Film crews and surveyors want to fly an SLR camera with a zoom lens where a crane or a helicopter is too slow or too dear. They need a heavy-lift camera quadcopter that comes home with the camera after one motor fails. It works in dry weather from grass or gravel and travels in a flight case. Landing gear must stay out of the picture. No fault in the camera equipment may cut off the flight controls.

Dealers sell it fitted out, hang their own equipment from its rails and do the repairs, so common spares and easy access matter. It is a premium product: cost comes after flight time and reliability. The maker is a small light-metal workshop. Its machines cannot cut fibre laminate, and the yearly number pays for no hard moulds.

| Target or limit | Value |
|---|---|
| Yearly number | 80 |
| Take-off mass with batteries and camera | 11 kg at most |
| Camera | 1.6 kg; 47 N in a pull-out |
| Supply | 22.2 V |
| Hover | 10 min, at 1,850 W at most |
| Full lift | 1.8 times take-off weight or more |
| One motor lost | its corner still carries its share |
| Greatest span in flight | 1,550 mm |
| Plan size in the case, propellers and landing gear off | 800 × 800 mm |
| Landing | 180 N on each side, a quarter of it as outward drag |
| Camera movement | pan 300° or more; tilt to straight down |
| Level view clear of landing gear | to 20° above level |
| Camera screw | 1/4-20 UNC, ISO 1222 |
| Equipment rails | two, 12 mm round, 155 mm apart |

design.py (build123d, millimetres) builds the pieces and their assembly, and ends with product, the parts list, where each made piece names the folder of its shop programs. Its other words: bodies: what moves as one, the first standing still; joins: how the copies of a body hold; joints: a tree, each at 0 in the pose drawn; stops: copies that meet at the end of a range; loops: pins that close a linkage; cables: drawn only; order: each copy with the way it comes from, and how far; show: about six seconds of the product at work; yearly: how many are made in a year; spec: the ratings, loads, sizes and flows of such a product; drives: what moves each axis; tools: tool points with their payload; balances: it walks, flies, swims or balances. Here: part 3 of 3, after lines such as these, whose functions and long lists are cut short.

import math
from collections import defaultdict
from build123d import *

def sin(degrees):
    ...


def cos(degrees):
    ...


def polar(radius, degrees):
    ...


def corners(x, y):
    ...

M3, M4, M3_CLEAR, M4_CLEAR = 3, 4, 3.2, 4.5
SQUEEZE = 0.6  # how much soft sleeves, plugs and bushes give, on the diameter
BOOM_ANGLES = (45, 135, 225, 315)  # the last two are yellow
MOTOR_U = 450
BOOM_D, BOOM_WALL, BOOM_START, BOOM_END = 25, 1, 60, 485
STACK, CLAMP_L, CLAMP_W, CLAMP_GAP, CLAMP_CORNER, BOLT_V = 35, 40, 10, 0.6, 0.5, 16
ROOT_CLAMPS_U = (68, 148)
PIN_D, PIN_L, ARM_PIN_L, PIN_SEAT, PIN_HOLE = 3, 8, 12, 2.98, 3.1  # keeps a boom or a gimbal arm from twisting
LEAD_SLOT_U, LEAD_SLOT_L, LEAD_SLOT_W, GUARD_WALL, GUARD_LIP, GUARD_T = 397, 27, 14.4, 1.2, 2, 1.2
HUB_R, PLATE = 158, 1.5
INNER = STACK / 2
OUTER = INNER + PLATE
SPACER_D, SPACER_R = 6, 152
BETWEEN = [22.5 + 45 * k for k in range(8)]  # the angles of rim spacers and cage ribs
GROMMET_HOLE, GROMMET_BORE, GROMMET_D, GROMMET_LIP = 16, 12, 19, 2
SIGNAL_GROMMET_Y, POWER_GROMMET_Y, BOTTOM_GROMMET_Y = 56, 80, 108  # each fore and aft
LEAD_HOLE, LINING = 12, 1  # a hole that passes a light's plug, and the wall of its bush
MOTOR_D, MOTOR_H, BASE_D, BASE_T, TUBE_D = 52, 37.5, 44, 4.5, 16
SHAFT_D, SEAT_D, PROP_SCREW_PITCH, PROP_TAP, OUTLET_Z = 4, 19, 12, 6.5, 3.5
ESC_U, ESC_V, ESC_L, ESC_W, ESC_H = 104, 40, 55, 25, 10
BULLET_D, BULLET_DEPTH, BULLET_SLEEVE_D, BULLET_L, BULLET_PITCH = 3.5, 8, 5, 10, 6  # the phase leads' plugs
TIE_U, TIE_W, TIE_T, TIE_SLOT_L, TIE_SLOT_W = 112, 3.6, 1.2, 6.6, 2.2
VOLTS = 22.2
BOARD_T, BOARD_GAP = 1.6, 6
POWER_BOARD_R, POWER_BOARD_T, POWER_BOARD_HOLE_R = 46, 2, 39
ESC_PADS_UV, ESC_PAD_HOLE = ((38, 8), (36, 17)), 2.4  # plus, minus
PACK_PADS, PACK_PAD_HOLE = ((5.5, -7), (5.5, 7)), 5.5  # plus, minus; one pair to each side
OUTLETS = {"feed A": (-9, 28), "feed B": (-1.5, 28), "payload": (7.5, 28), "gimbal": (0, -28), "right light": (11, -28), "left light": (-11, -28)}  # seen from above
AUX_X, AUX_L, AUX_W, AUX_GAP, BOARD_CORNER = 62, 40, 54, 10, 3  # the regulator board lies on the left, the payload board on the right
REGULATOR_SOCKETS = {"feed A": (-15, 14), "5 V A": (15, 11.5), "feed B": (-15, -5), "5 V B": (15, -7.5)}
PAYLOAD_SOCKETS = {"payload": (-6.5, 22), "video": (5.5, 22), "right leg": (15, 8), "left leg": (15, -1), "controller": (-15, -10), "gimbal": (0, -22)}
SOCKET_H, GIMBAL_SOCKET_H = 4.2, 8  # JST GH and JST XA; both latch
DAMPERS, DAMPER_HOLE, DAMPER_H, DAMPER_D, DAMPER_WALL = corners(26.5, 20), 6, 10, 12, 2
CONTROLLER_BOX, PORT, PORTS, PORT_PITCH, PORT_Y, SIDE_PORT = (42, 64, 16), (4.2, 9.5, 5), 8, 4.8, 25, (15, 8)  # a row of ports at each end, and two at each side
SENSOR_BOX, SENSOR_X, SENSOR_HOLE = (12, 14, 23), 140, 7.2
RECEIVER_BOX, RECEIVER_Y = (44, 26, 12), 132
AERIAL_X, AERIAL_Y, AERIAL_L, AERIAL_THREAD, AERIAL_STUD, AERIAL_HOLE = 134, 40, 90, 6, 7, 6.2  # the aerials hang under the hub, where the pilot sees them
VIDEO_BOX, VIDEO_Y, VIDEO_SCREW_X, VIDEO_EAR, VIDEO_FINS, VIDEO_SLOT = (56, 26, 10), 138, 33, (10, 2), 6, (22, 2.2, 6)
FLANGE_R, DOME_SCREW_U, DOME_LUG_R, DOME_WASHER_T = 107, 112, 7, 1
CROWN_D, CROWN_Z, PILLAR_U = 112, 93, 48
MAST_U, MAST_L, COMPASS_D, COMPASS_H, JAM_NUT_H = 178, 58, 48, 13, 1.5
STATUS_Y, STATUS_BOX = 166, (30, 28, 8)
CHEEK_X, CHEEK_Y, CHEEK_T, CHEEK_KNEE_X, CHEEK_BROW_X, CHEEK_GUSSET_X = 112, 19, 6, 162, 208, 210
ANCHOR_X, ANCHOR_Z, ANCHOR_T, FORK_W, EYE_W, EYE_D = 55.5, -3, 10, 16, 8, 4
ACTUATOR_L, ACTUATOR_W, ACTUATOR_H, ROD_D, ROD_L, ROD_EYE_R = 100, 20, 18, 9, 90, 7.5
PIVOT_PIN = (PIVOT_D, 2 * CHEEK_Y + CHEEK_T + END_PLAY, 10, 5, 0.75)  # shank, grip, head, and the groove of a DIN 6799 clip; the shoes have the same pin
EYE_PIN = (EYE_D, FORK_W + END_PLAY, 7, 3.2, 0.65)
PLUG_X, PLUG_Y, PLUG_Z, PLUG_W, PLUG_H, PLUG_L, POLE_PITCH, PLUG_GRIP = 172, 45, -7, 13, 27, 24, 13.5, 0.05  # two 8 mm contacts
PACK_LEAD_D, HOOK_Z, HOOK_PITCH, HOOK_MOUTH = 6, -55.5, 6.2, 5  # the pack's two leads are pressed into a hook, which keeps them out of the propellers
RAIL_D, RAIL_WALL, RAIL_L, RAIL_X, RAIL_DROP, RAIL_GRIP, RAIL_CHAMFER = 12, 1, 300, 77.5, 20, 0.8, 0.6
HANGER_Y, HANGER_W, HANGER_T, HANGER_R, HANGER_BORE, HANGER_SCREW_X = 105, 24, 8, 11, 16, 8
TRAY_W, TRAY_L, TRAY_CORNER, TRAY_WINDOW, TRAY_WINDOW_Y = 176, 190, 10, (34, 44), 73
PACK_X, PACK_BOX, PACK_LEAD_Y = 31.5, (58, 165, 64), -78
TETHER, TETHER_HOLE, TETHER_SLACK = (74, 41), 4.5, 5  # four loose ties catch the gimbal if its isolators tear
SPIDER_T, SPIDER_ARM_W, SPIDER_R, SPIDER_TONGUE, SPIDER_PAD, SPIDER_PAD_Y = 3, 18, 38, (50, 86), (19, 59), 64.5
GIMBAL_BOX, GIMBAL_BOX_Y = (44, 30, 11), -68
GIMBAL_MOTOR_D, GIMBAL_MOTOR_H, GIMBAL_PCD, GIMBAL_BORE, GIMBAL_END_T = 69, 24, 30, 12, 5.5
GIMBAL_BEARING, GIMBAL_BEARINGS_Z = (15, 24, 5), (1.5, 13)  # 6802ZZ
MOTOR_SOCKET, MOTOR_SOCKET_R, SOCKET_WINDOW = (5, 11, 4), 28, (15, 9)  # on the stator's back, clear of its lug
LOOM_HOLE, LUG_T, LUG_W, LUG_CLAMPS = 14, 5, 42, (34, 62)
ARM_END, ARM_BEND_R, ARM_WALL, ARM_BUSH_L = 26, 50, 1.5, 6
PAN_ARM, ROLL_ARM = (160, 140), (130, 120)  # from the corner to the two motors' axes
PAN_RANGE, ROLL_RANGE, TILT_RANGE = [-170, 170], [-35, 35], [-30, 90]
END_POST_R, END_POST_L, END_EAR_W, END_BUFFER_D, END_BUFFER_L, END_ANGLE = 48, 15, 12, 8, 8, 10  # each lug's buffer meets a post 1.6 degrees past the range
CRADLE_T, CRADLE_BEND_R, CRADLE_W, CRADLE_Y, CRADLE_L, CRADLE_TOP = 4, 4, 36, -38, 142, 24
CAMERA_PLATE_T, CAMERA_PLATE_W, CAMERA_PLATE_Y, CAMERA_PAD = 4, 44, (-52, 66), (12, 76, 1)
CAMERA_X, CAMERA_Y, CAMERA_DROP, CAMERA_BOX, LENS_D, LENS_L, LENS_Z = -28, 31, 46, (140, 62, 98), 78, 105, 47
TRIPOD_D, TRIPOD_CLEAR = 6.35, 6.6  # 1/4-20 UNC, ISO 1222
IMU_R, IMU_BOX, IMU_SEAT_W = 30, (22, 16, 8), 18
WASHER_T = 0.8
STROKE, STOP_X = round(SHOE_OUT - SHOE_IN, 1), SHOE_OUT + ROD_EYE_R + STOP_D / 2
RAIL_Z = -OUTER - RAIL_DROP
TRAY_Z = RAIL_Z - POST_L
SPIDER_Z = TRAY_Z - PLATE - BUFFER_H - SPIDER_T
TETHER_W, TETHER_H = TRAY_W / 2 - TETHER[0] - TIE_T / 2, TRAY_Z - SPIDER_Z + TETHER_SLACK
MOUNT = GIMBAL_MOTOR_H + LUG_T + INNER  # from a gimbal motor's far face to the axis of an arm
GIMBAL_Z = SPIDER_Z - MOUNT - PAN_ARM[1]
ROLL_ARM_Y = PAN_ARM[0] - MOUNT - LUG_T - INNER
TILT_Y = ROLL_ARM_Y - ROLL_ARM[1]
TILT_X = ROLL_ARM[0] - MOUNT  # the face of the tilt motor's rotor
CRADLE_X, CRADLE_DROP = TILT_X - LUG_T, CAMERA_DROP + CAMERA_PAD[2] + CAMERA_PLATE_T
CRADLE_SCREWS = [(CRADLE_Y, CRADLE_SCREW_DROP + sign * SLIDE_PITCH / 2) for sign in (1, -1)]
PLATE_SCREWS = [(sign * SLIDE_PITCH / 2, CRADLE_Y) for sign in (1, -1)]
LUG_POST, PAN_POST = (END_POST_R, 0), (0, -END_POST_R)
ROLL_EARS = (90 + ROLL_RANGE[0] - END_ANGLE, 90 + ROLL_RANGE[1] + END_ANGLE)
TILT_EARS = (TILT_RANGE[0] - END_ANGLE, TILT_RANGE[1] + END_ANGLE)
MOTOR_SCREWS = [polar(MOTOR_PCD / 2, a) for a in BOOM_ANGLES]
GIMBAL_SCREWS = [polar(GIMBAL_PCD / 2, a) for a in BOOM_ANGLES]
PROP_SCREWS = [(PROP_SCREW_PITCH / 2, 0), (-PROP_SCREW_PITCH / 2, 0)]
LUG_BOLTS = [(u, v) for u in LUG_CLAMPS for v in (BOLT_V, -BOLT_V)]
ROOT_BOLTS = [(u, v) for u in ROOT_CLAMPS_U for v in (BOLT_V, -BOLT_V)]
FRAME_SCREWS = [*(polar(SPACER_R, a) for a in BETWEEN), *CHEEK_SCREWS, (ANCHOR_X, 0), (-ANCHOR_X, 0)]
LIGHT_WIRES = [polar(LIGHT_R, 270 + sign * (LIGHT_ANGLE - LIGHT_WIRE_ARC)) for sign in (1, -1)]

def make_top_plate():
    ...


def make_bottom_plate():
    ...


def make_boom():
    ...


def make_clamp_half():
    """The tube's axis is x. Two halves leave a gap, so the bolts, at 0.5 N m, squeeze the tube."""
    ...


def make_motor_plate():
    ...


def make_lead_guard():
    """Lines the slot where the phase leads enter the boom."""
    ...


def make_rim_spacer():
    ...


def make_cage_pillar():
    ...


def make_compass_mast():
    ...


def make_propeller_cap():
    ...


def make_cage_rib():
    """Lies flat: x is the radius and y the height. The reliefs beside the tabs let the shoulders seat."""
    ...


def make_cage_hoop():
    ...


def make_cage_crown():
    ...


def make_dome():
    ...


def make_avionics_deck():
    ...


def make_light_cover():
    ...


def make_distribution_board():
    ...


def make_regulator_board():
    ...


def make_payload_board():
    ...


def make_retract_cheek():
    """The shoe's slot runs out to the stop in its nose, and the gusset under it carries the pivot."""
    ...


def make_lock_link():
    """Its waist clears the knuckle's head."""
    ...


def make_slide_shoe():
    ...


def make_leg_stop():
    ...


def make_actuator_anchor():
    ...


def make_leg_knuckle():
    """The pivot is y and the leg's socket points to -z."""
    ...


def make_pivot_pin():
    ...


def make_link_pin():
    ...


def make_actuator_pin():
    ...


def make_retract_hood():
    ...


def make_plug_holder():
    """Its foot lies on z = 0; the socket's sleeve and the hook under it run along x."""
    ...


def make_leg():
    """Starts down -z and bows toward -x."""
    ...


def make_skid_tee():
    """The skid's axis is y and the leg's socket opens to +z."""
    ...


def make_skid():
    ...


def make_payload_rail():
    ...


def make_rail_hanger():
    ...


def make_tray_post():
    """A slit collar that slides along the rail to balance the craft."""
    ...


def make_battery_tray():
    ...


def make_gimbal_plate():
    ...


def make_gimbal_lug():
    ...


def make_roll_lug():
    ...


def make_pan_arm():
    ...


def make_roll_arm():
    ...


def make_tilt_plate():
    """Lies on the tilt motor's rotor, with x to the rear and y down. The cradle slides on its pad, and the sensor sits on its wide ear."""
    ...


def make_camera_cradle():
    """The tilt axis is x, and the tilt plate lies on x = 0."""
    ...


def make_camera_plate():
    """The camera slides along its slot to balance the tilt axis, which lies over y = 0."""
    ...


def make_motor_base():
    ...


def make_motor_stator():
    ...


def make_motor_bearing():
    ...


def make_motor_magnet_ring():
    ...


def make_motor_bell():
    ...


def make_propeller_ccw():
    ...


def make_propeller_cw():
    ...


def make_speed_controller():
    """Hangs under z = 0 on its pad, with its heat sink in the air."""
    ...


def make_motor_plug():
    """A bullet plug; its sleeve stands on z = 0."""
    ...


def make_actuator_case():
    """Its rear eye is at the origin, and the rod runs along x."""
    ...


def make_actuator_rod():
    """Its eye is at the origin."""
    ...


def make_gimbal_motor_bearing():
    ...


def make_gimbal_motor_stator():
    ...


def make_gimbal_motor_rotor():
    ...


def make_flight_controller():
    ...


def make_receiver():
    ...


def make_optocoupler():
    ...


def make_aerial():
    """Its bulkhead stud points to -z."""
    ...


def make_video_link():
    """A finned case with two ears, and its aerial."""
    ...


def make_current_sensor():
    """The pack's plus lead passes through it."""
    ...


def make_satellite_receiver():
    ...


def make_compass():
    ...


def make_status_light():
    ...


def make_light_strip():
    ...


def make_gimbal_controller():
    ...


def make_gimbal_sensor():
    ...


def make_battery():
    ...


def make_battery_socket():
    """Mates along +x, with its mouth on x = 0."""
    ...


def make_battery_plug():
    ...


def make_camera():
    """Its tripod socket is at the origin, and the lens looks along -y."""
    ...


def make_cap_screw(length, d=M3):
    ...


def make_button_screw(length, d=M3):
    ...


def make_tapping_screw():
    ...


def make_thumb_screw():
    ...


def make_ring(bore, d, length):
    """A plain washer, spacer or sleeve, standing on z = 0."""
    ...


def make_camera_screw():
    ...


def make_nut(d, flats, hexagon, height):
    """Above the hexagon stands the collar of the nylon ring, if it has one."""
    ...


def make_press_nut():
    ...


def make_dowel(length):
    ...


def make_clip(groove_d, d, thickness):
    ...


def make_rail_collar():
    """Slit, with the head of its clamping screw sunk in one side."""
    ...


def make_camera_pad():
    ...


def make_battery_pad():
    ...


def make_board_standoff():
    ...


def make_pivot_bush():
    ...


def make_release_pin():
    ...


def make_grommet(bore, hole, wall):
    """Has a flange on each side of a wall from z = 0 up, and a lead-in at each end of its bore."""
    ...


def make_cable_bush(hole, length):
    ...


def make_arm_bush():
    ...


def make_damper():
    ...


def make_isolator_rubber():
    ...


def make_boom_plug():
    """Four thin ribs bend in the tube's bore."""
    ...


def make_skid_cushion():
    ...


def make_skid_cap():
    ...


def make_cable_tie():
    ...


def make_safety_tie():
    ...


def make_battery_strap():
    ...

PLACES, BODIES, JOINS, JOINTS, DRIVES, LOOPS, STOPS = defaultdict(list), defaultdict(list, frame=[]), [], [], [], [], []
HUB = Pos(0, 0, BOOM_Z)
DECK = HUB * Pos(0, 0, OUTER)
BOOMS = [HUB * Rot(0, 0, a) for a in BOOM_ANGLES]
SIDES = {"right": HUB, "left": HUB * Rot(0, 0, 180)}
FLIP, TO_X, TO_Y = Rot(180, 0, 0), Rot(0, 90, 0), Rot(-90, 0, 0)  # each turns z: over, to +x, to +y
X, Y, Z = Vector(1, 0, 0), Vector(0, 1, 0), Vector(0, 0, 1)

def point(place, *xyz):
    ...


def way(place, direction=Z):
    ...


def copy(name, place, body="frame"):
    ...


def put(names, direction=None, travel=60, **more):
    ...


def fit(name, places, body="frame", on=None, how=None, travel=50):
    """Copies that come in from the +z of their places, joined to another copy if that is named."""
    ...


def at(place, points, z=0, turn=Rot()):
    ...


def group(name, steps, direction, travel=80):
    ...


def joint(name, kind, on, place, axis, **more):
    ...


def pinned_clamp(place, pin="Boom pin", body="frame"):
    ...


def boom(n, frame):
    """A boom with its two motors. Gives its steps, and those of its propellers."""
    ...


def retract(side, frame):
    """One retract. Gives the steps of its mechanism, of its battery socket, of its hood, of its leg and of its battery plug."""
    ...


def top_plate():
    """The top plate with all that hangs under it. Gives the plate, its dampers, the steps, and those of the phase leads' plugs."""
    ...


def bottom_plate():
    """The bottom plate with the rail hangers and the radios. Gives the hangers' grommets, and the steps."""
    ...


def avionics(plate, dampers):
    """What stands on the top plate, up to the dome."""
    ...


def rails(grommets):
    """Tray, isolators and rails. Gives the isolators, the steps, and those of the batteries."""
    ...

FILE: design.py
def gimbal(isolators):
    """Three direct drives; each motor's place has z from stator to rotor, and x away from its socket."""
    def place(origin, z, x):
        return HUB * Location(Plane(origin, x_dir=x, z_dir=z))

    def motor(name, on, seat, axis, limits):
        parts = [copy("Gimbal motor stator", seat, on), copy("Gimbal motor rotor", seat, name)]
        bearings = [copy("Gimbal motor bearing", seat * Pos(0, 0, z), on) for z in GIMBAL_BEARINGS_Z]
        joint(name, "hinge", on, seat, axis, range=limits)
        DRIVES.append({"joint": name, "by": parts, "rated": 0.6, "peak": 1.0, "speed": 200})
        return put(parts + bearings)

    def lug(name, face, body, label, ears=()):
        """A plate on a motor's face, with its bush and its end stop: a post on each ear, or one with a buffer."""
        plate, spots = copy(name, face, body), [polar(END_POST_R, a) for a in ears] or [LUG_POST]
        posts = fit("End post", at(face, spots, 0, FLIP), body, travel=20)
        steps = [put(plate), fit("Lug bush", [face * Pos(0, 0, LUG_T)], body, plate, "press", 10), posts, fit("Lug screw, thread lock", at(face, spots, LUG_T), body)]
        if not ears:
            steps.append(fit("End buffer", at(face, spots, END_BUFFER_L - END_POST_L, FLIP), body, posts["put"][0], "press", 10))
        return plate, [*group(label, steps, way(face), 50), fit("Lug screw, thread lock", at(face, GIMBAL_SCREWS, LUG_T), body)]

    def saddle(name, face, body, label, ears=()):
        """A lug with the two clamp halves that an arm is laid in; a pin runs through lug, first half and arm."""
        first, second = (face * Pos(u, 0, LUG_T + INNER) for u in LUG_CLAMPS)
        return [*lug(name, face, body, label, ears)[1], *group(f"{label} clamp", pinned_clamp(first, "Arm pin", body), way(face), 30), put(copy("Clamp half", second, body), way(face), 30)]

    def arm(name, corner, legs, body, direction):
        tube_arm = copy(name, corner, body)
        ends = (corner * Pos(legs[0] - ARM_END, 0) * TO_X, corner * Pos(0, legs[1] - ARM_END) * TO_Y)
        return group(f"{body} arm", [put(tube_arm), *(fit("Arm bush", [end], body, tube_arm, "press", 10) for end in ends)], direction, 60)

    def close(face, body):
        return [put([copy("Clamp half", face * Pos(u, 0, LUG_T + INNER) * FLIP, body) for u in LUG_CLAMPS], way(face), 30),
                fit("Arm bolt, thread lock", at(face, LUG_BOLTS, LUG_T + STACK), body, travel=45)]

    def slide_screws(places):
        return [fit("Slide washer", places, "tilt", travel=10), fit("Slide screw", [p * Pos(0, 0, WASHER_T) for p in places], "tilt", travel=15)]

    pan, roll, tilt = place((0, 0, SPIDER_Z), -Z, Y), place((0, PAN_ARM[0] - LUG_T - INNER, GIMBAL_Z), -Y, Z), place((TILT_X + GIMBAL_MOTOR_H, TILT_Y, GIMBAL_Z), -X, Y)
    pan_out, roll_out = pan * Pos(0, 0, GIMBAL_MOTOR_H), place((0, PAN_ARM[0] - MOUNT, GIMBAL_Z), -Y, X)
    spider, top = copy("Gimbal plate", HUB * Pos(0, 0, SPIDER_Z)), HUB * Pos(0, 0, SPIDER_Z + SPIDER_T)
    JOINS.extend([ball, spider, "snap"] for ball in isolators)
    head = [motor("pan", "frame", pan, Z, PAN_RANGE), put(spider, Z), fit("End post", at(HUB, [PAN_POST], SPIDER_Z, FLIP), travel=20), fit("Frame screw, thread lock", at(top, [*GIMBAL_SCREWS, PAN_POST])),
            fit("Loom bush", [top], on=spider, how="press", travel=10), fit("Gimbal controller", [top * Pos(0, GIMBAL_BOX_Y, 0)], on=spider, how="glue"),
            *saddle("Gimbal lug", pan_out, "pan", "pan lug"), *arm("Pan arm", place((0, PAN_ARM[0], SPIDER_Z - MOUNT), X, -Y), PAN_ARM, "pan", -Z), *close(pan_out, "pan")]
    middle = [motor("roll", "pan", roll, Y, ROLL_RANGE), *saddle("Roll lug", roll * FLIP, "pan", "roll stator lug", ROLL_EARS), *saddle("Gimbal lug", roll_out, "roll", "roll rotor lug"),
              *arm("Roll arm", place((ROLL_ARM[0], ROLL_ARM_Y, GIMBAL_Z), Z, -X), ROLL_ARM, "roll", -Y), *close(roll_out, "roll")]
    tilt_out, shelf = tilt * Pos(0, 0, GIMBAL_MOTOR_H), HUB * Pos(CAMERA_X, TILT_Y, GIMBAL_Z - CRADLE_DROP)
    end = [motor("tilt", "roll", tilt, X, TILT_RANGE), *saddle("Gimbal lug", tilt * FLIP, "roll", "tilt stator lug")]
    tilt_plate, mounted = lug("Tilt plate", tilt_out, "tilt", "tilt plate", TILT_EARS)
    end += [*mounted, fit("Gimbal sensor", [tilt_out * Rot(0, 0, TILT_EARS[0]) * Pos(IMU_R, 0, LUG_T)], "tilt", tilt_plate, "glue"),
            put(copy("Camera cradle", HUB * Pos(CRADLE_X, TILT_Y, GIMBAL_Z), "tilt"), -X), *slide_screws(at(tilt_out, CRADLE_SCREWS, LUG_T + CRADLE_T))]
    seat, pad_x, pad_y = copy("Camera plate", shelf, "tilt"), (CAMERA_PLATE_W - CAMERA_PAD[0]) / 2 - 2, CAMERA_PLATE_Y[1] - CAMERA_PAD[1] / 2 - 3
    end += [put(seat, Z, 20), *slide_screws(at(shelf, PLATE_SCREWS, -CRADLE_T, FLIP)), fit("Camera pad", at(shelf, [(pad_x, pad_y), (-pad_x, pad_y)], CAMERA_PLATE_T), "tilt", seat, "glue", 10)]
    steps = [*head, *group("roll unit", middle, -Y, 40), *close(roll * FLIP, "pan"), *group("tilt unit", end, -X, 40), *close(tilt * FLIP, "roll")]
    camera = [put(copy("Camera", HUB * Pos(CAMERA_X, TILT_Y + CAMERA_Y, GIMBAL_Z - CAMERA_DROP), "tilt"), path=[3 * Z, -140 * Y]), fit("Camera screw", [shelf * Pos(0, CAMERA_Y, 0) * FLIP], "tilt", travel=15)]
    ties = [copy("Safety tie", side * Pos((TRAY_W - TETHER_W) / 2, y, TRAY_Z - TETHER_H)) for side in SIDES.values() for y in (TETHER[1], -TETHER[1])]
    JOINS.extend([tie, "Battery tray-1", "tie"] for tie in ties)  # they hang slack through tray and gimbal plate
    return [*group("gimbal", steps, -Z, 40), put(ties, in_place="tied"), *camera]


# The hub is built upside down on its top plate, and is wired while it lies open; the bottom plate closes it, and carries no soldered lead.
# The cables are no steps of the order: each is laid with the pieces that it passes, and the phase leads before their boom is clamped
def build_order():
    top, dampers, order, motor_plugs = top_plate()
    units, inlets, hoods, legs, battery_plugs = (right + left for right, left in zip(*(retract(side, frame) for side, frame in SIDES.items())))
    booms = [boom(n, frame) for n, frame in enumerate(BOOMS, 1)]
    order += [fit("Rim spacer", at(HUB, [polar(SPACER_R, a) for a in BETWEEN], INNER, FLIP)), *units, fit("Frame screw, thread lock", at(DECK, FRAME_SCREWS)), *inlets]
    for n, (frame, (steps, _)) in enumerate(zip(BOOMS, booms), 1):
        inner, outer = (frame * Pos(u, 0, 0) for u in ROOT_CLAMPS_U)
        order += [put([copy("Clamp half", place * FLIP) for place in (inner, outer)], -Z), *group(f"boom {n}", steps, -Z),
                  *group(f"root clamp {n}", pinned_clamp(inner), -Z), put(copy("Clamp half", outer), -Z)]
    grommets, steps = bottom_plate()
    order += [*motor_plugs, *group("bottom plate", steps, -Z), fit("Frame screw, thread lock", at(HUB, FRAME_SCREWS, -OUTER, FLIP)),
              fit("Clamp bolt", [place for frame in BOOMS for place in at(frame, ROOT_BOLTS, OUTER)]), fit("Locknut", [place for frame in BOOMS for place in at(frame, ROOT_BOLTS, -OUTER, FLIP)])]
    isolators, undercarriage, packs = rails(grommets)
    order += [*hoods, *avionics(top, dampers), *undercarriage, *legs, *packs, *gimbal(isolators)]
    return order + [step for _, blades in booms for step in blades] + battery_plugs


ORDER = build_order()

# Cables
#   Motors: a 14 AWG pair to each of eight 40 A controllers, and three plugged 14 AWG phase leads in the boom, 33 A at peak; no brakes or encoders.
#   The motor circuits have no fuse. Every other outlet has its own, and a latching plug, so that a fault of the payload leaves the craft flying:
#   Feeds A and B, 0.4 A each: 1 A fuses, to the two separate halves of the regulator board.
#   Payload board, 1.1 A at peak: a 2 A fuse. Light strips, 0.05 A each: 0.5 A fuses.
#   Gimbal, 3 A with its three motors at peak: a 5 A fuse and two 3 A contacts to each pole; its controller reads the encoders and the sensor on the tilt plate.
# 5 V A and 5 V B, 2 A each, regulator board: each has its own lead to the flight controller, which runs on either, and feeds from it
#   the radio receiver, satellite receiver, compass, current sensors and status light, 1.2 A in all.
# 12 V, 2 A, payload board: both leg actuators (0.65 A each when stalled, own drivers and potentiometers), and the video link, 0.33 A, behind a 0.75 A fuse.
# A signal lead runs from the flight controller to each speed controller. The radio arms and cuts the motors; pulling the plugs isolates the craft.
# The flight controller's signal lead to the payload board ends there in an optocoupler, which keeps the payload's voltages out of it.
# The packs have no cut-out, which would drop the craft: the controller reads their voltage and current, and lands it before they are flat.

CABLES = []
POWER_D, SIGNAL_D, FEED_D, LOOM_D, THREE_CORE_D, COAX_D, BEND = 3.5, 1.6, 2, 2.5, 3, 1.2, 3.2  # a bend's radius is BEND diameters
RED, BLACK, BLUE, WHITE = "red rubber", "black rubber", "blue rubber", "white rubber"


def cable(d, finish, place, route):
    """route: corners in the place's coordinates, each rounded to the least radius; a body's name puts the corners after it on that body."""
    body, knots = "frame", []
    for item in route:
        if isinstance(item, str):
            body = item
        else:
            knots.append((body, point(place, *item)))
    runs = [b - a for (_, a), (_, b) in zip(knots, knots[1:])]
    through = [[knots[0][0], knots[0][1], runs[0].normalized()]]
    for (on, corner), before, after in zip(knots[1:], runs, runs[1:]):
        u, w = before.normalized(), after.normalized()
        lead = BEND * d * math.tan(math.radians(u.get_angle(w)) / 2)
        for spot, heading in ((corner - u * lead, u), (corner + w * lead, w)):
            if (spot - through[-1][1]).dot(heading) > d / 2:
                through.append([on, spot, heading])
    if (knots[-1][1] - through[-1][1]).length < d / 2:
        through.pop()
    CABLES.append({"d": d, "finish": finish, "through": [*through, [knots[-1][0], knots[-1][1], runs[-1].normalized()]]})


def on_boom(degrees, corners_uvz):
    return [(u * cos(degrees) - v * sin(degrees), u * sin(degrees) + v * cos(degrees), z) for u, v, z in corners_uvz]


def mirrored(sign_x, sign_y, path):
    return [(sign_x * x, sign_y * y, z) for x, y, z in path]


PHASE_PITCH, LOOM_Z, FEED_Z, FLOOR_Z, ESC_Z, PAD_Z = 3.7, 13, -5, -14.5, INNER - ESC_H / 2, INNER - BOARD_GAP - POWER_BOARD_T
ESC_IN, BULLET_END, OUTLET = ESC_U - ESC_L / 2, ESC_U + ESC_L / 2 + BULLET_L, MOTOR_U - MOTOR_D / 2
AUX_TOP, CONTROLLER_TOP = OUTER + AUX_GAP + BOARD_T + SOCKET_H, OUTER + DAMPER_H + PLATE + CONTROLLER_BOX[2]
PORT_Z, QUARTER = CONTROLLER_TOP - PORT[2], BOOM_ANGLES[0]


# Signal leads are laid out for the rear right quarter, and mirrored into the others.
def past_boom(lane):
    """A signal lead's way between the distribution board and a boom's root."""
    return on_boom(QUARTER, [(POWER_BOARD_R + 6 + 4 * lane, v, LOOM_Z) for v in (-BOLT_V, BOLT_V)])


def to_controller(lane, low=LOOM_Z):
    """The last corners of a signal lead: up through the grommet, and over in a slack loop into a port on top of the flight controller."""
    x, y = polar(GROMMET_BORE / 2 - 1.8, BETWEEN[lane] - 90)
    port, z = PORT_PITCH * (lane + 0.5), CONTROLLER_TOP + 8 + 2.5 * lane
    return [(x, SIGNAL_GROMMET_Y + y, low), (x, SIGNAL_GROMMET_Y + y, z), (port, PORT_Y, z), (port, PORT_Y, PORT_Z)]


for angle in BOOM_ANGLES:
    for side in (1, -1):  # the controller on the left of a boom drives its upper motor
        for k, colour in zip((-1, 0, 1), (BLACK, BLUE, RED)):
            v, lay, turn = ESC_V + BULLET_PITCH * k, PHASE_PITCH * k, BULLET_END + BEND * POWER_D
            path = [(BULLET_END, v, ESC_Z), (turn, v, ESC_Z), (turn, v, -10), (TIE_U, v, -10), (ESC_IN + 8, 26.5, lay), (BOOM_START - 12, 26.5, lay), (BOOM_START - 12, 4, lay), (BOOM_START + 40, 4, lay)]
            rise = [(LEAD_SLOT_U - 60, -lay, 4), (LEAD_SLOT_U - 9, -lay, 4), (LEAD_SLOT_U + 13, -lay, OUTER + OUTLET_Z), (OUTLET, -lay, OUTER + OUTLET_Z)]
            cable(POWER_D, colour, HUB, on_boom(angle, [*((u, side * v, z) for u, v, z in path), *((u, v, side * z) for u, v, z in rise)]))
        for colour, v, bend, pad in zip((RED, BLACK), (ESC_V - 4.5, ESC_V + 1), (28, 33), ESC_PADS_UV):
            path = [(ESC_IN, v, ESC_Z), (ESC_IN - 6, v, ESC_Z), (BOOM_START - 2, bend, PAD_Z - POWER_D / 2), (*pad, PAD_Z - POWER_D / 2)]
            cable(POWER_D, colour, HUB, on_boom(angle, [(u, side * v, z) for u, v, z in path]))

far, near = (on_boom(QUARTER, [(u, sign * (ESC_V - 10), LOOM_Z) for u in (ESC_IN, ESC_IN - 14)]) for sign in (-1, 1))
for sign_x, sign_y in corners(1, 1):
    lane = int(sign_y < 0)  # at the front, the current sensors have the inner lane
    for path in ([*far, *past_boom(lane), *to_controller(lane)], [*near, *to_controller(2)]):
        cable(SIGNAL_D, WHITE, HUB, mirrored(sign_x, sign_y, path))
mast = on_boom(QUARTER, [(u, -BOLT_V - 7.5, z) for u, z in ((MAST_U, INNER + MAST_L + JAM_NUT_H), (MAST_U, LOOM_Z), (BOOM_START + 1, LOOM_Z))])
cable(SIGNAL_D, BLACK, HUB, [*mast, *past_boom(1), *to_controller(1)])
cable(SIGNAL_D, BLACK, HUB, mirrored(-1, 1, [(0, STATUS_Y, OUTER), (0, STATUS_Y, LOOM_Z - 2), (9, 104, LOOM_Z), (9, 74, LOOM_Z), *to_controller(3)]))
RECEIVER_Z = RECEIVER_BOX[2] / 2 - INNER
cable(THREE_CORE_D, BLACK, HUB, [(9, RECEIVER_Y - RECEIVER_BOX[1] / 2, RECEIVER_Z), (9, 112, RECEIVER_Z), (9, 96, LOOM_Z - 7), (9, 74, LOOM_Z - 7), *to_controller(3, LOOM_Z - 7)])
cable(FEED_D, BLACK, HUB, [(*SIDE_PORT, PORT_Z), (*SIDE_PORT, OUTER + 50), (0, 0, OUTER + 70), (0, 0, OUTER + CROWN_Z + PLATE)])

for side, name in ((1, "right"), (-1, "left")):
    mouth = PLUG_X + PLUG_L / 2
    for colour, pole, pad, dip in zip((RED, BLACK), (1, -1), PACK_PADS, (-7.6, -13.8)):
        z, low, turn = PLUG_Z + pole * POLE_PITCH / 2, HOOK_Z - pole * HOOK_PITCH / 2, mouth + PLUG_L + BEND * PACK_LEAD_D + (pole + 1) * HOOK_PITCH / 2
        inside = [(mouth - PLUG_L, -PLUG_Y, z), (SENSOR_X - 15, -PLUG_Y, z), (CHEEK_X - 14, -15, z), (ANCHOR_X + 20, -15, dip), (ANCHOR_X - 10, -15, dip), (*pad, -9.5), (*pad, PAD_Z)]
        outside = [(PACK_X + PACK_BOX[0] / 2, PACK_LEAD_Y, low), (TRAY_W / 2 + 8, PACK_LEAD_Y, low), (HUB_R - 6, -PLUG_Y, low), (turn, -PLUG_Y, low), (turn, -PLUG_Y, z), (mouth + PLUG_L, -PLUG_Y, z)]
        for path in (inside, outside):
            cable(PACK_LEAD_D, colour, HUB, mirrored(side, 1, path))
    path = [(SENSOR_X, PLUG_Y - SENSOR_BOX[1] / 2, LOOM_Z), (SENSOR_X, 27, LOOM_Z), (CHEEK_X - 4, 26, LOOM_Z), (92, 11, LOOM_Z), (70, 11, LOOM_Z)]
    cable(SIGNAL_D, WHITE, HUB, mirrored(side, -1, [*path, *past_boom(0), *to_controller(0)]))
    hole, outlet = LIGHT_WIRES[side < 0], OUTLETS[f"{name} light"]
    cable(SIGNAL_D, BLACK, HUB, [(*hole, OUTER), (*hole, FEED_Z), (side * 7, -90, FEED_Z), (*outlet, FEED_Z), (*outlet, PAD_Z - SOCKET_H)])
    path = [(AERIAL_X, AERIAL_Y, AERIAL_STUD - OUTER), (AERIAL_X, AERIAL_Y, -8), (AERIAL_X - 10, AERIAL_Y, -8), *on_boom(QUARTER, [(108, v, FLOOR_Z - 1) for v in (-46, 46)]),
            (RECEIVER_BOX[0] / 2 + 8, RECEIVER_Y - 6, RECEIVER_Z), (RECEIVER_BOX[0] / 2, RECEIVER_Y - 6, RECEIVER_Z)]
    cable(COAX_D, BLACK, HUB, mirrored(side, 1, path))


def on_board(side, name):
    """Where a socket of the regulator board (side -1) or the payload board (side 1) lies."""
    x, y = (PAYLOAD_SOCKETS if side > 0 else REGULATOR_SOCKETS)[name]
    return side * AUX_X + x, y


def from_board(side, name, level, angle, low, fore_aft=1):
    """The first corners of a lead from a board under the dome: over its parts, round the cage's pillar, and down through a grommet to low."""
    (x, y), z, socket = polar(GROMMET_BORE / 2 - 2.2, angle), CONTROLLER_TOP + 2 + 3 * level, on_board(side, name)
    y += fore_aft * POWER_GROMMET_Y
    return [(*socket, AUX_TOP), (*socket, z), (side * (PILLAR_U - 2), fore_aft * (PILLAR_U - 2), z), (x, y, z), (x, y, low)]


for side, name, level, angle, d in ((-1, "feed A", 0, 180, FEED_D), (-1, "feed B", 1, 240, FEED_D), (1, "payload", 0, 300, LOOM_D)):
    cable(d, RED, HUB, [*from_board(side, name, level, angle, FEED_Z), (*OUTLETS[name], FEED_Z), (*OUTLETS[name], PAD_Z - SOCKET_H)])
for side, name, fore_aft in ((-1, "5 V A", 1), (-1, "5 V B", -1), (1, "controller", -1)):
    socket, port = on_board(side, name), (side * SIDE_PORT[0], fore_aft * SIDE_PORT[1])
    cable(LOOM_D, BLACK, HUB, [(*socket, AUX_TOP), (*socket, CONTROLLER_TOP + 12), (*port, CONTROLLER_TOP + 12), (*port, PORT_Z)])
VIDEO_Z = 2 - OUTER - VIDEO_BOX[2]
cable(FEED_D, BLACK, HUB, [*from_board(1, "video", 1, 0, FEED_Z), (5, 93, FEED_Z), (0, BOTTOM_GROMMET_Y, FEED_Z), (0, BOTTOM_GROMMET_Y, VIDEO_Z), (0, VIDEO_Y - VIDEO_BOX[1] / 2, VIDEO_Z)])
for side, name, level, angle in ((1, "right leg", 2, 60), (-1, "left leg", 3, 120)):
    path = [(12, 72, FLOOR_Z), (16, 46, FLOOR_Z), (40, 26, FLOOR_Z), (58, 22, -11), (ANCHOR_X + 22, 22, ANCHOR_Z - 5), (ANCHOR_X + 22, ACTUATOR_W / 2, ANCHOR_Z - 5)]
    cable(THREE_CORE_D, BLACK, HUB, [*from_board(1, name, level, angle, FLOOR_Z), *mirrored(side, 1, path)])

BOX_Z, BOX_END = SPIDER_Z + SPIDER_T + 9.5, GIMBAL_BOX_Y + GIMBAL_BOX[1] / 2
SLACK_Y = -BOTTOM_GROMMET_Y - 28  # the gimbal's two leads hang in a bow, so that the tray can slide 25 each way
supply = [(*OUTLETS["gimbal"], PAD_Z - GIMBAL_SOCKET_H), (*OUTLETS["gimbal"], FEED_Z - 2.5)]
for d, x, start in ((LOOM_D, -2, supply), (FEED_D, 2, from_board(1, "gimbal", 0, 0, FEED_Z, -1))):
    bow = [(-BOTTOM_GROMMET_Y, start[-1][2]), (-BOTTOM_GROMMET_Y, RAIL_Z), (SLACK_Y, RAIL_Z - 28), (SLACK_Y, BOX_Z - 4), (BOX_END - GIMBAL_BOX[1], BOX_Z - 4)]
    cable(d, BLACK, HUB, [*start, *((x, y, z) for y, z in bow)])
cable(LOOM_D, BLACK, HUB, [(0, BOX_END, BOX_Z), (0, -MOTOR_SOCKET_R, BOX_Z), (0, -MOTOR_SOCKET_R, SPIDER_Z)])
PAN_TUBE_Z, ROLL_FACE_Y, TILT_FACE_X = SPIDER_Z - MOUNT, PAN_ARM[0] - INNER - LUG_T, TILT_X + GIMBAL_MOTOR_H
ARM_CUT = ARM_BEND_R * (2 - math.sqrt(2)) + 4  # a lead crosses an arm's bend by a chord that ends this far from the corner
IMU_X = CRADLE_X - IMU_BOX[2]
for lay, last in ((3, "roll"), (0, "tilt"), (-3, "sensor")):
    path = [(lay + 8, BOX_END, BOX_Z), (lay + 8, -MOTOR_SOCKET_R, BOX_Z), (lay, 0, BOX_Z), "pan", (lay, 0, PAN_TUBE_Z), (lay, PAN_ARM[0] - ARM_CUT, PAN_TUBE_Z), (lay, PAN_ARM[0], PAN_TUBE_Z - ARM_CUT)]
    if last == "roll":
        path += [(lay, y, GIMBAL_Z - MOTOR_SOCKET_R) for y in (PAN_ARM[0], ROLL_FACE_Y)]
    else:
        z = GIMBAL_Z + lay
        path += [(lay, PAN_ARM[0], GIMBAL_Z), "roll", (0, ROLL_ARM_Y, z), (ROLL_ARM[0] - ARM_CUT, ROLL_ARM_Y, z), (ROLL_ARM[0], ROLL_ARM_Y - ARM_CUT, z)]
        if last == "tilt":
            path += [(x, TILT_Y - MOTOR_SOCKET_R, z) for x in (ROLL_ARM[0], TILT_FACE_X)]
        else:
            back, up = polar(IMU_R - IMU_BOX[0] / 2, -TILT_EARS[0])
            path += [(ROLL_ARM[0], TILT_Y, z), "tilt", (IMU_X + 2, TILT_Y, GIMBAL_Z), (IMU_X + 2, TILT_Y + back, GIMBAL_Z + up)]
    cable(LOOM_D, BLACK, HUB, path)
back, up = polar(IMU_R, -TILT_EARS[0])
cable(FEED_D, BLACK, HUB * Pos(0, TILT_Y + back, GIMBAL_Z + up), ["tilt", (IMU_X, 0, 0), (IMU_X - 8, 0, 0), (IMU_X - 8, 0, -36), (CAMERA_X + CAMERA_BOX[0] / 2, 0, -36)])

if __name__ == "__main__":
    def copies(name, piece):
        return [place * piece for place in PLACES[name]]

    tube_boom, short_screw, frame_screw = make_boom(), make_button_screw(6), make_button_screw(8)
    assembly = Compound(children=[
        *copies("Bottom plate", make_bottom_plate()),  # Bottom plate
        *copies("Top plate", make_top_plate()),  # Top plate
        *copies("Rim spacer", make_rim_spacer()),  # Rim spacer
        *copies("Black boom", tube_boom),  # Black boom
        *copies("Yellow boom", tube_boom),  # Yellow boom
        *copies("Clamp half", make_clamp_half()),  # Clamp half
        *copies("Boom pin", make_dowel(PIN_L)),  # Boom pin
        *copies("Boom plug", make_boom_plug()),  # Boom plug
        *copies("Lead guard", make_lead_guard()),  # Lead guard
        *copies("Motor plate", make_motor_plate()),  # Motor plate
        *copies("Motor base", make_motor_base()),  # Motor base
        *copies("Motor stator", make_motor_stator()),  # Motor stator
        *copies("Motor bearing", make_motor_bearing()),  # Motor bearing
        *copies("Motor bell", make_motor_bell()),  # Motor bell
        *copies("Motor magnet ring", make_motor_magnet_ring()),  # Motor magnet ring
        *copies("Propeller CCW", make_propeller_ccw()),  # Propeller CCW
        *copies("Propeller CW", make_propeller_cw()),  # Propeller CW
        *copies("Propeller cap", make_propeller_cap()),  # Propeller cap
        *copies("Speed controller", make_speed_controller()),  # Speed controller
        *copies("Motor plug", make_motor_plug()),  # Motor plug
        *copies("Cable tie", make_cable_tie()),  # Cable tie
        *copies("Distribution board", make_distribution_board()),  # Distribution board
        *copies("Regulator board", make_regulator_board()),  # Regulator board
        *copies("Payload board", make_payload_board()),  # Payload board
        *copies("Optocoupler", make_optocoupler()),  # Optocoupler
        *copies("Board spacer", make_ring(M3_CLEAR, SPACER_D, BOARD_GAP)),  # Board spacer
        *copies("Board standoff", make_board_standoff()),  # Board standoff
        *copies("Current sensor", make_current_sensor()),  # Current sensor
        *copies("Cable grommet", make_grommet(GROMMET_BORE, GROMMET_HOLE, PLATE)),  # Cable grommet
        *copies("Damper", make_damper()),  # Damper
        *copies("Avionics deck", make_avionics_deck()),  # Avionics deck
        *copies("Flight controller", make_flight_controller()),  # Flight controller
        *copies("Receiver", make_receiver()),  # Receiver
        *copies("Aerial", make_aerial()),  # Aerial
        *copies("Aerial nut", make_nut(AERIAL_THREAD, 10, 3, 3)),  # Aerial nut
        *copies("Video link", make_video_link()),  # Video link
        *copies("Satellite receiver", make_satellite_receiver()),  # Satellite receiver
        *copies("Compass mast", make_compass_mast()),  # Compass mast
        *copies("Compass", make_compass()),  # Compass
        *copies("Status light", make_status_light()),  # Status light
        *copies("Light strip", make_light_strip()),  # Light strip
        *copies("Light cover", make_light_cover()),  # Light cover
        *copies("Cage pillar", make_cage_pillar()),  # Cage pillar
        *copies("Cage rib", make_cage_rib()),  # Cage rib
        *copies("Cage hoop", make_cage_hoop()),  # Cage hoop
        *copies("Cage crown", make_cage_crown()),  # Cage crown
        *copies("Dome", make_dome()),  # Dome
        *copies("Retract cheek", make_retract_cheek()),  # Retract cheek
        *copies("Retract hood", make_retract_hood()),  # Retract hood
        *copies("Leg stop", make_leg_stop()),  # Leg stop
        *copies("Actuator anchor", make_actuator_anchor()),  # Actuator anchor
        *copies("Actuator case", make_actuator_case()),  # Actuator case
        *copies("Actuator rod", make_actuator_rod()),  # Actuator rod
        *copies("Actuator pin", make_actuator_pin()),  # Actuator pin
        *copies("Actuator clip", make_clip(EYE_PIN[3], 7, 0.6)),  # Actuator clip
        *copies("Leg knuckle", make_leg_knuckle()),  # Leg knuckle
        *copies("Lock link", make_lock_link()),  # Lock link
        *copies("Link pin", make_link_pin()),  # Link pin
        *copies("Slide shoe", make_slide_shoe()),  # Slide shoe
        *copies("Pivot bush", make_pivot_bush()),  # Pivot bush
        *copies("Pivot pin", make_pivot_pin()),  # Pivot pin
        *copies("Pivot clip", make_clip(PIVOT_PIN[3], 11, 0.7)),  # Pivot clip
        *copies("Release pin", make_release_pin()),  # Release pin
        *copies("Leg", make_leg()),  # Leg
        *copies("Skid tee", make_skid_tee()),  # Skid tee
        *copies("Skid", make_skid()),  # Skid
        *copies("Skid cushion", make_skid_cushion()),  # Skid cushion
        *copies("Skid cap", make_skid_cap()),  # Skid cap
        *copies("Plug holder", make_plug_holder()),  # Plug holder
        *copies("Battery socket", make_battery_socket()),  # Battery socket
        *copies("Battery plug", make_battery_plug()),  # Battery plug
        *copies("Rail hanger", make_rail_hanger()),  # Rail hanger
        *copies("Rail grommet", make_grommet(RAIL_D - RAIL_GRIP, HANGER_BORE, HANGER_T)),  # Rail grommet
        *copies("Payload rail", make_payload_rail()),  # Payload rail
        *copies("Rail collar", make_rail_collar()),  # Rail collar
        *copies("Tray post", make_tray_post()),  # Tray post
        *copies("Battery tray", make_battery_tray()),  # Battery tray
        *copies("Battery pad", make_battery_pad()),  # Battery pad
        *copies("Battery", make_battery()),  # Battery
        *copies("Battery strap", make_battery_strap()),  # Battery strap
        *copies("Isolator rubber", make_isolator_rubber()),  # Isolator rubber
        *copies("Safety tie", make_safety_tie()),  # Safety tie
        *copies("Gimbal plate", make_gimbal_plate()),  # Gimbal plate
        *copies("Gimbal controller", make_gimbal_controller()),  # Gimbal controller
        *copies("Gimbal motor stator", make_gimbal_motor_stator()),  # Gimbal motor stator
        *copies("Gimbal motor rotor", make_gimbal_motor_rotor()),  # Gimbal motor rotor
        *copies("Gimbal motor bearing", make_gimbal_motor_bearing()),  # Gimbal motor bearing
        *copies("Loom bush", make_cable_bush(LOOM_HOLE, SPIDER_T)),  # Loom bush
        *copies("Lug bush", make_cable_bush(LOOM_HOLE, LUG_T)),  # Lug bush
        *copies("Wire bush", make_cable_bush(LEAD_HOLE, PLATE)),  # Wire bush
        *copies("Arm bush", make_arm_bush()),  # Arm bush
        *copies("Gimbal lug", make_gimbal_lug()),  # Gimbal lug
        *copies("Roll lug", make_roll_lug()),  # Roll lug
        *copies("End post", make_ring(M3, SPACER_D, END_POST_L)),  # End post
        *copies("End buffer", make_ring(SPACER_D - SQUEEZE, END_BUFFER_D, END_BUFFER_L)),  # End buffer
        *copies("Arm pin", make_dowel(ARM_PIN_L)),  # Arm pin
        *copies("Pan arm", make_pan_arm()),  # Pan arm
        *copies("Roll arm", make_roll_arm()),  # Roll arm
        *copies("Tilt plate", make_tilt_plate()),  # Tilt plate
        *copies("Camera cradle", make_camera_cradle()),  # Camera cradle
        *copies("Camera plate", make_camera_plate()),  # Camera plate
        *copies("Camera pad", make_camera_pad()),  # Camera pad
        *copies("Slide washer", make_ring(4.3, 9, WASHER_T)),  # Slide washer
        *copies("Slide screw", make_cap_screw(10, M4)),  # Slide screw
        *copies("Gimbal sensor", make_gimbal_sensor()),  # Gimbal sensor
        *copies("Camera", make_camera()),  # Camera
        *copies("Camera screw", make_camera_screw()),  # Camera screw
        *copies("Clamp bolt", make_cap_screw(45)),  # Clamp bolt
        *copies("Tube bolt", make_cap_screw(40)),  # Tube bolt
        *copies("Arm bolt, thread lock", make_cap_screw(40)),  # Arm bolt, thread lock
        *copies("Stop screw, thread lock", make_button_screw(12)),  # Stop screw, thread lock
        *copies("Holder screw, thread lock", make_button_screw(10)),  # Holder screw, thread lock
        *copies("Compass nut", make_nut(M3, 5.5, JAM_NUT_H, JAM_NUT_H)),  # Compass nut
        *copies("Pinch screw, thread lock", make_cap_screw(16)),  # Pinch screw, thread lock
        *copies("Frame screw, thread lock", frame_screw),  # Frame screw, thread lock
        *copies("Short screw, thread lock", short_screw),  # Short screw, thread lock
        *copies("Lug screw, thread lock", make_button_screw(10)),  # Lug screw, thread lock
        *copies("Propeller screw, thread lock", make_button_screw(12)),  # Propeller screw, thread lock
        *copies("Board screw", make_button_screw(16)),  # Board screw
        *copies("Hood screw, thread lock", make_button_screw(30)),  # Hood screw, thread lock
        *copies("Tray screw, thread lock", make_button_screw(10, M4)),  # Tray screw, thread lock
        *copies("Video screw", make_button_screw(10)),  # Video screw
        *copies("Light screw", make_tapping_screw()),  # Light screw
        *copies("Dome screw", make_thumb_screw()),  # Dome screw
        *copies("Dome washer", make_ring(M3, 8, DOME_WASHER_T)),  # Dome washer
        *copies("Dome nut", make_press_nut()),  # Dome nut
        *copies("Locknut", make_nut(M3, 5.5, 2.4, 4)),  # Locknut
    ])

BLACK_ALLOY, BRIGHT_ALLOY = ("aluminium 6061-T6", "black anodised"), ("aluminium 6061-T6", "aluminium")
TITANIUM, NYLON, BENT_ALLOY = ("titanium grade 2", "titanium"), ("PA12", "#1f2022 plastic"), ("aluminium 6063-T6", "black anodised")
MADE = {
    "Bottom plate": BLACK_ALLOY, "Top plate": BLACK_ALLOY, "Motor plate": BLACK_ALLOY, "Cage rib": BLACK_ALLOY, "Cage hoop": BLACK_ALLOY, "Avionics deck": BLACK_ALLOY, "Battery tray": BLACK_ALLOY,
    "Payload rail": BLACK_ALLOY, "Skid": BLACK_ALLOY, "Clamp half": BLACK_ALLOY, "Rim spacer": BLACK_ALLOY, "Cage pillar": BLACK_ALLOY, "Compass mast": BLACK_ALLOY,
    "Retract cheek": BLACK_ALLOY, "Leg stop": BLACK_ALLOY, "Actuator anchor": BLACK_ALLOY, "Leg knuckle": BLACK_ALLOY, "Rail hanger": BLACK_ALLOY, "Tray post": BLACK_ALLOY,
    "Lock link": BLACK_ALLOY, "Slide shoe": ("acetal (POM)", "black plastic"), "Link pin": TITANIUM, "Roll lug": BLACK_ALLOY, "Tilt plate": BLACK_ALLOY, "Camera plate": BLACK_ALLOY,
    "Gimbal plate": BLACK_ALLOY, "Gimbal lug": BLACK_ALLOY, "Propeller cap": BRIGHT_ALLOY, "Cage crown": BRIGHT_ALLOY, "Pan arm": BENT_ALLOY, "Roll arm": BENT_ALLOY,
    "Camera cradle": ("aluminium 5052-H32", "black anodised"), "Leg": TITANIUM, "Pivot pin": TITANIUM, "Actuator pin": TITANIUM,
    "Lead guard": NYLON, "Retract hood": NYLON, "Plug holder": NYLON, "Skid tee": NYLON, "Light cover": ("PA12", "white plastic"), "Dome": ("PC", "clear"),
    "Black boom": BLACK_ALLOY, "Yellow boom": (BLACK_ALLOY[0], "#c9cf2e paint"), "Distribution board": ("FR4", "green"), "Regulator board": ("FR4", "green"), "Payload board": ("FR4", "green"),
}
STANDARD = {
    "Clamp bolt": "ISO4762 M3x45", "Tube bolt": "ISO4762 M3x40", "Pinch screw, thread lock": "ISO4762 M3x16", "Frame screw, thread lock": "ISO7380 M3x8", "Short screw, thread lock": "ISO7380 M3x6",
    "Lug screw, thread lock": "ISO7380 M3x10", "Propeller screw, thread lock": "ISO7380 M3x12", "Board screw": "ISO7380 M3x16", "Hood screw, thread lock": "ISO7380 M3x30",
    "Tray screw, thread lock": "ISO7380 M4x10", "Light screw": "TAPPING 2.9x9.5", "Locknut": "ISO10511 M3", "Boom pin": "ISO2338 3x8",
    "Arm bolt, thread lock": "ISO4762 M3x40", "Stop screw, thread lock": "ISO7380 M3x12", "Holder screw, thread lock": "ISO7380 M3x10",
    "Actuator clip": "DIN6799 3.2", "Pivot clip": "DIN6799 5", "Arm pin": "ISO2338 3x12", "Slide screw": "ISO4762 M4x10", "Slide washer": "ISO7089 M4",
    "Video screw": "ISO7380 M3x10", "Aerial nut": "ISO4035 M6x0.75",
}
MOTOR = "brushless outrunner motor 4417, 340 KV, 22.2 V 800 W, shaft 4"
GIMBAL_MOTOR = "brushless gimbal motor 6208 with magnetic encoder, hollow shaft, 24 V, 1 N m"
ACTUATOR = "micro linear actuator 12 V, 200 N, 8 mm/s, stroke 50, with driver and potentiometer; its screw holds 100 N without power"
PROPELLER, PROPELLER_FINISH = "carbon propeller 18 x 6.1 inch, ", "#1b1c1e plastic"


def bought(name, material, finish, grams, **more):
    return {"bought": name, "material": material, "finish": finish, "grams": grams, **more}


def threads(points, start, end, male=False, d=M3, pitch=0.5):
    return [{"male": male, "d": d, "pitch": pitch, "from": [x, y, start], "to": [x, y, end]} for x, y in points]


AXIS = [(0, 0)]
PIECES = {
    **{name: {"folder": name.lower().replace(" ", "_"), "material": material, "finish": finish} for name, (material, finish) in MADE.items()},
    **{name: {"bought": size} for name, size in STANDARD.items()},
    "Compass nut": {"bought": "ISO4035 M3", "material": "stainless steel 316", "finish": "stainless steel"},  # not magnetic
    "Motor base": bought(MOTOR, "aluminium", "black anodised", 26, threads=threads(MOTOR_SCREWS, 0, BASE_T)),
    "Motor stator": bought(MOTOR, "copper on silicon steel", "#5a3018 paint", 110),
    "Motor bearing": bought(MOTOR, "bearing steel", "steel", 2),
    "Motor bell": bought(MOTOR, "aluminium and steel", "aluminium", 28, threads=threads(PROP_SCREWS, MOTOR_H, MOTOR_H - PROP_TAP)),
    "Motor magnet ring": bought(MOTOR, "steel and neodymium", "black paint", 56),
    "Propeller CCW": bought(PROPELLER + "anticlockwise", "carbon fibre", PROPELLER_FINISH, 32),
    "Propeller CW": bought(PROPELLER + "clockwise", "carbon fibre", PROPELLER_FINISH, 32),
    "Speed controller": bought("brushless speed controller 6S 40 A with supply leads and 3.5 mm bullet sockets", "aluminium and electronics", "dark grey paint", 45),
    "Motor plug": bought("bullet plug 3.5 mm, 60 A, with sleeve", "brass", "black plastic", 1),
    "Current sensor": bought("Hall current sensor 5 V, 200 A, through-hole 7", "pbt", "blue plastic", 10),
    "Flight controller": bought("flight controller 5 V 3 W with gyros, accelerometers and barometer, two supply inlets, 8 motor outputs", "aluminium and electronics", "dark grey paint", 70),
    "Optocoupler": bought("optocoupler module for a 5 V signal lead, with latching socket", "abs", "black plastic", 1),
    "Receiver": bought("radio receiver 2.4 GHz 5 V for two aerials, with arming and failsafe", "abs", "black plastic", 15),
    "Aerial": bought("whip aerial 2.4 GHz, 90 long, with M6 x 0.75 bulkhead stud and coaxial lead", "tpe and brass", "black plastic", 8, threads=threads(AXIS, 0, -AERIAL_STUD, True, AERIAL_THREAD, 0.75)),
    "Video link": bought("video transmitter 5.8 GHz 12 V 4 W in a finned case, with aerial", "aluminium and electronics", "black anodised", 40),
    "Satellite receiver": bought("GNSS satellite receiver 5 V, 50 mm", "abs", "white plastic", 30),
    "Compass": bought("compass module 5 V, 48 mm, M3 stud", "abs", "#26242c plastic", 22, threads=threads(AXIS, 0, -6, True)),
    "Status light": bought("status LED module 5 V 0.5 W", "pc", "white plastic", 10),
    "Light strip": bought("LED strip 24 V 1 W, white", "FR4", "white plastic", 2),
    "Actuator case": bought(ACTUATOR, "glass-filled nylon and aluminium", "black plastic", 44),
    "Actuator rod": bought(ACTUATOR, "aluminium", "aluminium", 12),
    "Battery": bought("lithium polymer battery pack 6S 22.2 V 10 Ah 25 C, with balance lead", "lithium polymer cells", "#2b2f38 plastic", 1400),
    "Battery pad": bought("self-adhesive non-slip rubber pad 56 x 160 x 1", "rubber", "black rubber", 10.5, flexible=True),
    "Battery socket": bought("battery socket, keyed, two 8 mm contacts, 150 A", "pa6", "#e8c84a plastic", 16),
    "Battery plug": bought("anti-spark battery plug, keyed, two 8 mm contacts, 150 A", "pa6", "#e8c84a plastic", 18),
    "Battery strap": bought("hook-and-loop battery strap 20 x 300", "webbing", "black fabric", 6, flexible=True),
    "Cable tie": bought("cable tie 3.6 x 140, nylon, 180 N", "pa66", "black plastic", 0.7, flexible=True),
    "Safety tie": bought("cable tie 3.6 x 140, nylon, 180 N", "pa66", "black plastic", 0.7, flexible=True),
    "Gimbal motor stator": bought(GIMBAL_MOTOR, "aluminium, copper and steel", "dark grey paint", 111, threads=threads(GIMBAL_SCREWS, 0, GIMBAL_END_T)),
    "Gimbal motor rotor": bought(GIMBAL_MOTOR, "aluminium and steel", "black anodised", 85, threads=threads(GIMBAL_SCREWS, GIMBAL_MOTOR_H, GIMBAL_MOTOR_H - GIMBAL_END_T)),
    "Gimbal motor bearing": bought(GIMBAL_MOTOR, "bearing steel", "steel", 7),
    "Loom bush": bought("flanged rubber cable bush for a 14 hole, 3 long", "rubber", "black rubber", 0.3, flexible=True),
    "Lug bush": bought("flanged rubber cable bush for a 14 hole, 5 long", "rubber", "black rubber", 0.4, flexible=True),
    "Wire bush": bought("flanged rubber cable bush for a 12 hole, 1.5 long", "rubber", "black rubber", 0.2, flexible=True),
    "Arm bush": bought("flanged rubber cable bush for a 25 x 1.5 tube, bore 14", "rubber", "black rubber", 2.5, flexible=True),
    "Gimbal controller": bought("three-axis gimbal controller 24 V, 2.5 A a motor", "abs", "black plastic", 25),
    "Gimbal sensor": bought("gimbal inertial sensor 5 V with video pass-through", "abs", "black plastic", 5),
    "Camera": bought("DSLR camera with zoom lens", "magnesium and glass", "#232325 plastic", 1600, threads=threads(AXIS, 0, 7, False, TRIPOD_D, 1.27)),
    "Camera screw": bought("knurled camera screw 1/4-20 x 9", "stainless steel 303", "stainless steel", 11, threads=threads(AXIS, 0, -9, True, TRIPOD_D, 1.27)),
    "Dome screw": bought("knurled thumb screw M3 x 6, with collar, head 12 x 7.5", "stainless steel 303", "blackened steel", 3.5, threads=threads(AXIS, 0, -6, True)),
    "Dome washer": bought("silicone washer 3 x 8 x 1", "silicone", "black rubber", 0.05, flexible=True),
    "Dome nut": {"bought": "CLINCH M3", "material": "stainless steel 303", "finish": "stainless steel"},  # pressed in after anodising
    "Board spacer": bought("nylon round spacer M3 x 6, plain, outside 6", "pa6", "white plastic", 0.15),
    "Board standoff": bought("tapped aluminium hexagon pillar M3 x 10", "aluminium", "black anodised", 0.5, threads=threads(AXIS, 0, AUX_GAP)),
    "Pivot bush": bought("flanged plain bush 6 x 8 x 6, flange 12, plastic", "filled pa6 with solid lubricant", "dark grey plastic", 0.28),
    "Release pin": bought("ball lock pin 6 x 30, round handle, stainless, 16 kN double shear", "stainless steel 304", "blackened steel", 14.6),
    "Boom plug": bought("ribbed rubber end plug for a 25 x 1 tube", "rubber", "black rubber", 4, flexible=True),
    "Cable grommet": bought("silicone cable grommet, hole 16, bore 12, flange 19, for 1.5 mm plate", "rubber", "black rubber", 1.4, flexible=True),
    "Rail grommet": bought("rubber grommet for a 12 tube, hole 16, flange 19, for an 8 mm wall", "rubber", "black rubber", 1.8, flexible=True),
    "Rail collar": bought("aluminium clamp collar for a 12 tube, 24 x 8, with its screw", "aluminium", "black anodised", 8),
    "Damper": bought("silicone damping ball for 6 mm holes, 10 high", "silicone", "blue rubber", 1, flexible=True),
    "Skid cushion": bought("foam rubber skid sleeve 16 x 28 x 70", "foam rubber", "black rubber", 6, flexible=True),
    "Skid cap": bought("rubber cap over tube dia. 16", "rubber", "black rubber", 2.5, flexible=True),
    "Isolator rubber": bought("silicone damping ball for 8 mm holes, 18 high, 7.5 N/mm, carries 1.25 kg", "silicone", "blue rubber", 3.2, flexible=True),
    "End post": bought("aluminium round spacer M3 x 15, threaded, outside 6", "aluminium", "aluminium", 0.91, threads=threads(AXIS, 0, END_POST_L)),
    "End buffer": bought("rubber sleeve for a 6 mm post, 8 x 8", "rubber", "black rubber", 0.25, flexible=True),
    "Camera pad": bought("self-adhesive rubber strip 12 x 76 x 1", "rubber", "black rubber", 1.1, flexible=True),
}
ROTORS = [j["name"] for j in JOINTS if "rotor" in j["name"]]
FLIGHT = [{}, {"right retract": STROKE, "left retract": STROKE}, {"pan": 90, "tilt": 50, "roll": 20}, {"pan": -90, "tilt": 80, "roll": -20},
          {"pan": 0, "tilt": 0, "roll": 0, "right retract": 0, "left retract": 0}]

product = {
    "name": "Heavy-lift camera quadcopter",
    "yearly": 80,
    "pieces": PIECES,
    "bodies": BODIES,
    "joins": JOINS,
    "joints": JOINTS,
    "stops": STOPS,
    "loops": LOOPS,
    "drives": DRIVES,
    "tools": [{"on": "Camera cradle-1", "at": point(HUB, CAMERA_X, TILT_Y, GIMBAL_Z), "payload_kg": 1.6}],
    "balances": True,
    "cables": CABLES,
    "order": ORDER,
    "show": [{"move": {**{name: 1080 * k for name in ROTORS}, **move}, "seconds": 1.4, "steady": True} for k, move in enumerate(FLIGHT, 1)],
    # The loads are a coaxial pair's full thrust, the camera in a 3 g pull-out, and a leg in a 3 g landing with a quarter of that as outward drag.
    "spec": {"grams": 11000, "volts": VOLTS, "watts": 1850, "run_hours": 0.17,
             "loads": [{"on": "Motor plate-1", "newtons": 65, "way": [0, 0, 1]}, {"on": "Camera-1", "newtons": 47, "way": [0, 0, -1]}, {"on": "Skid tee-1", "newtons": 180, "way": [0.24, 0, 0.97]}]},
}
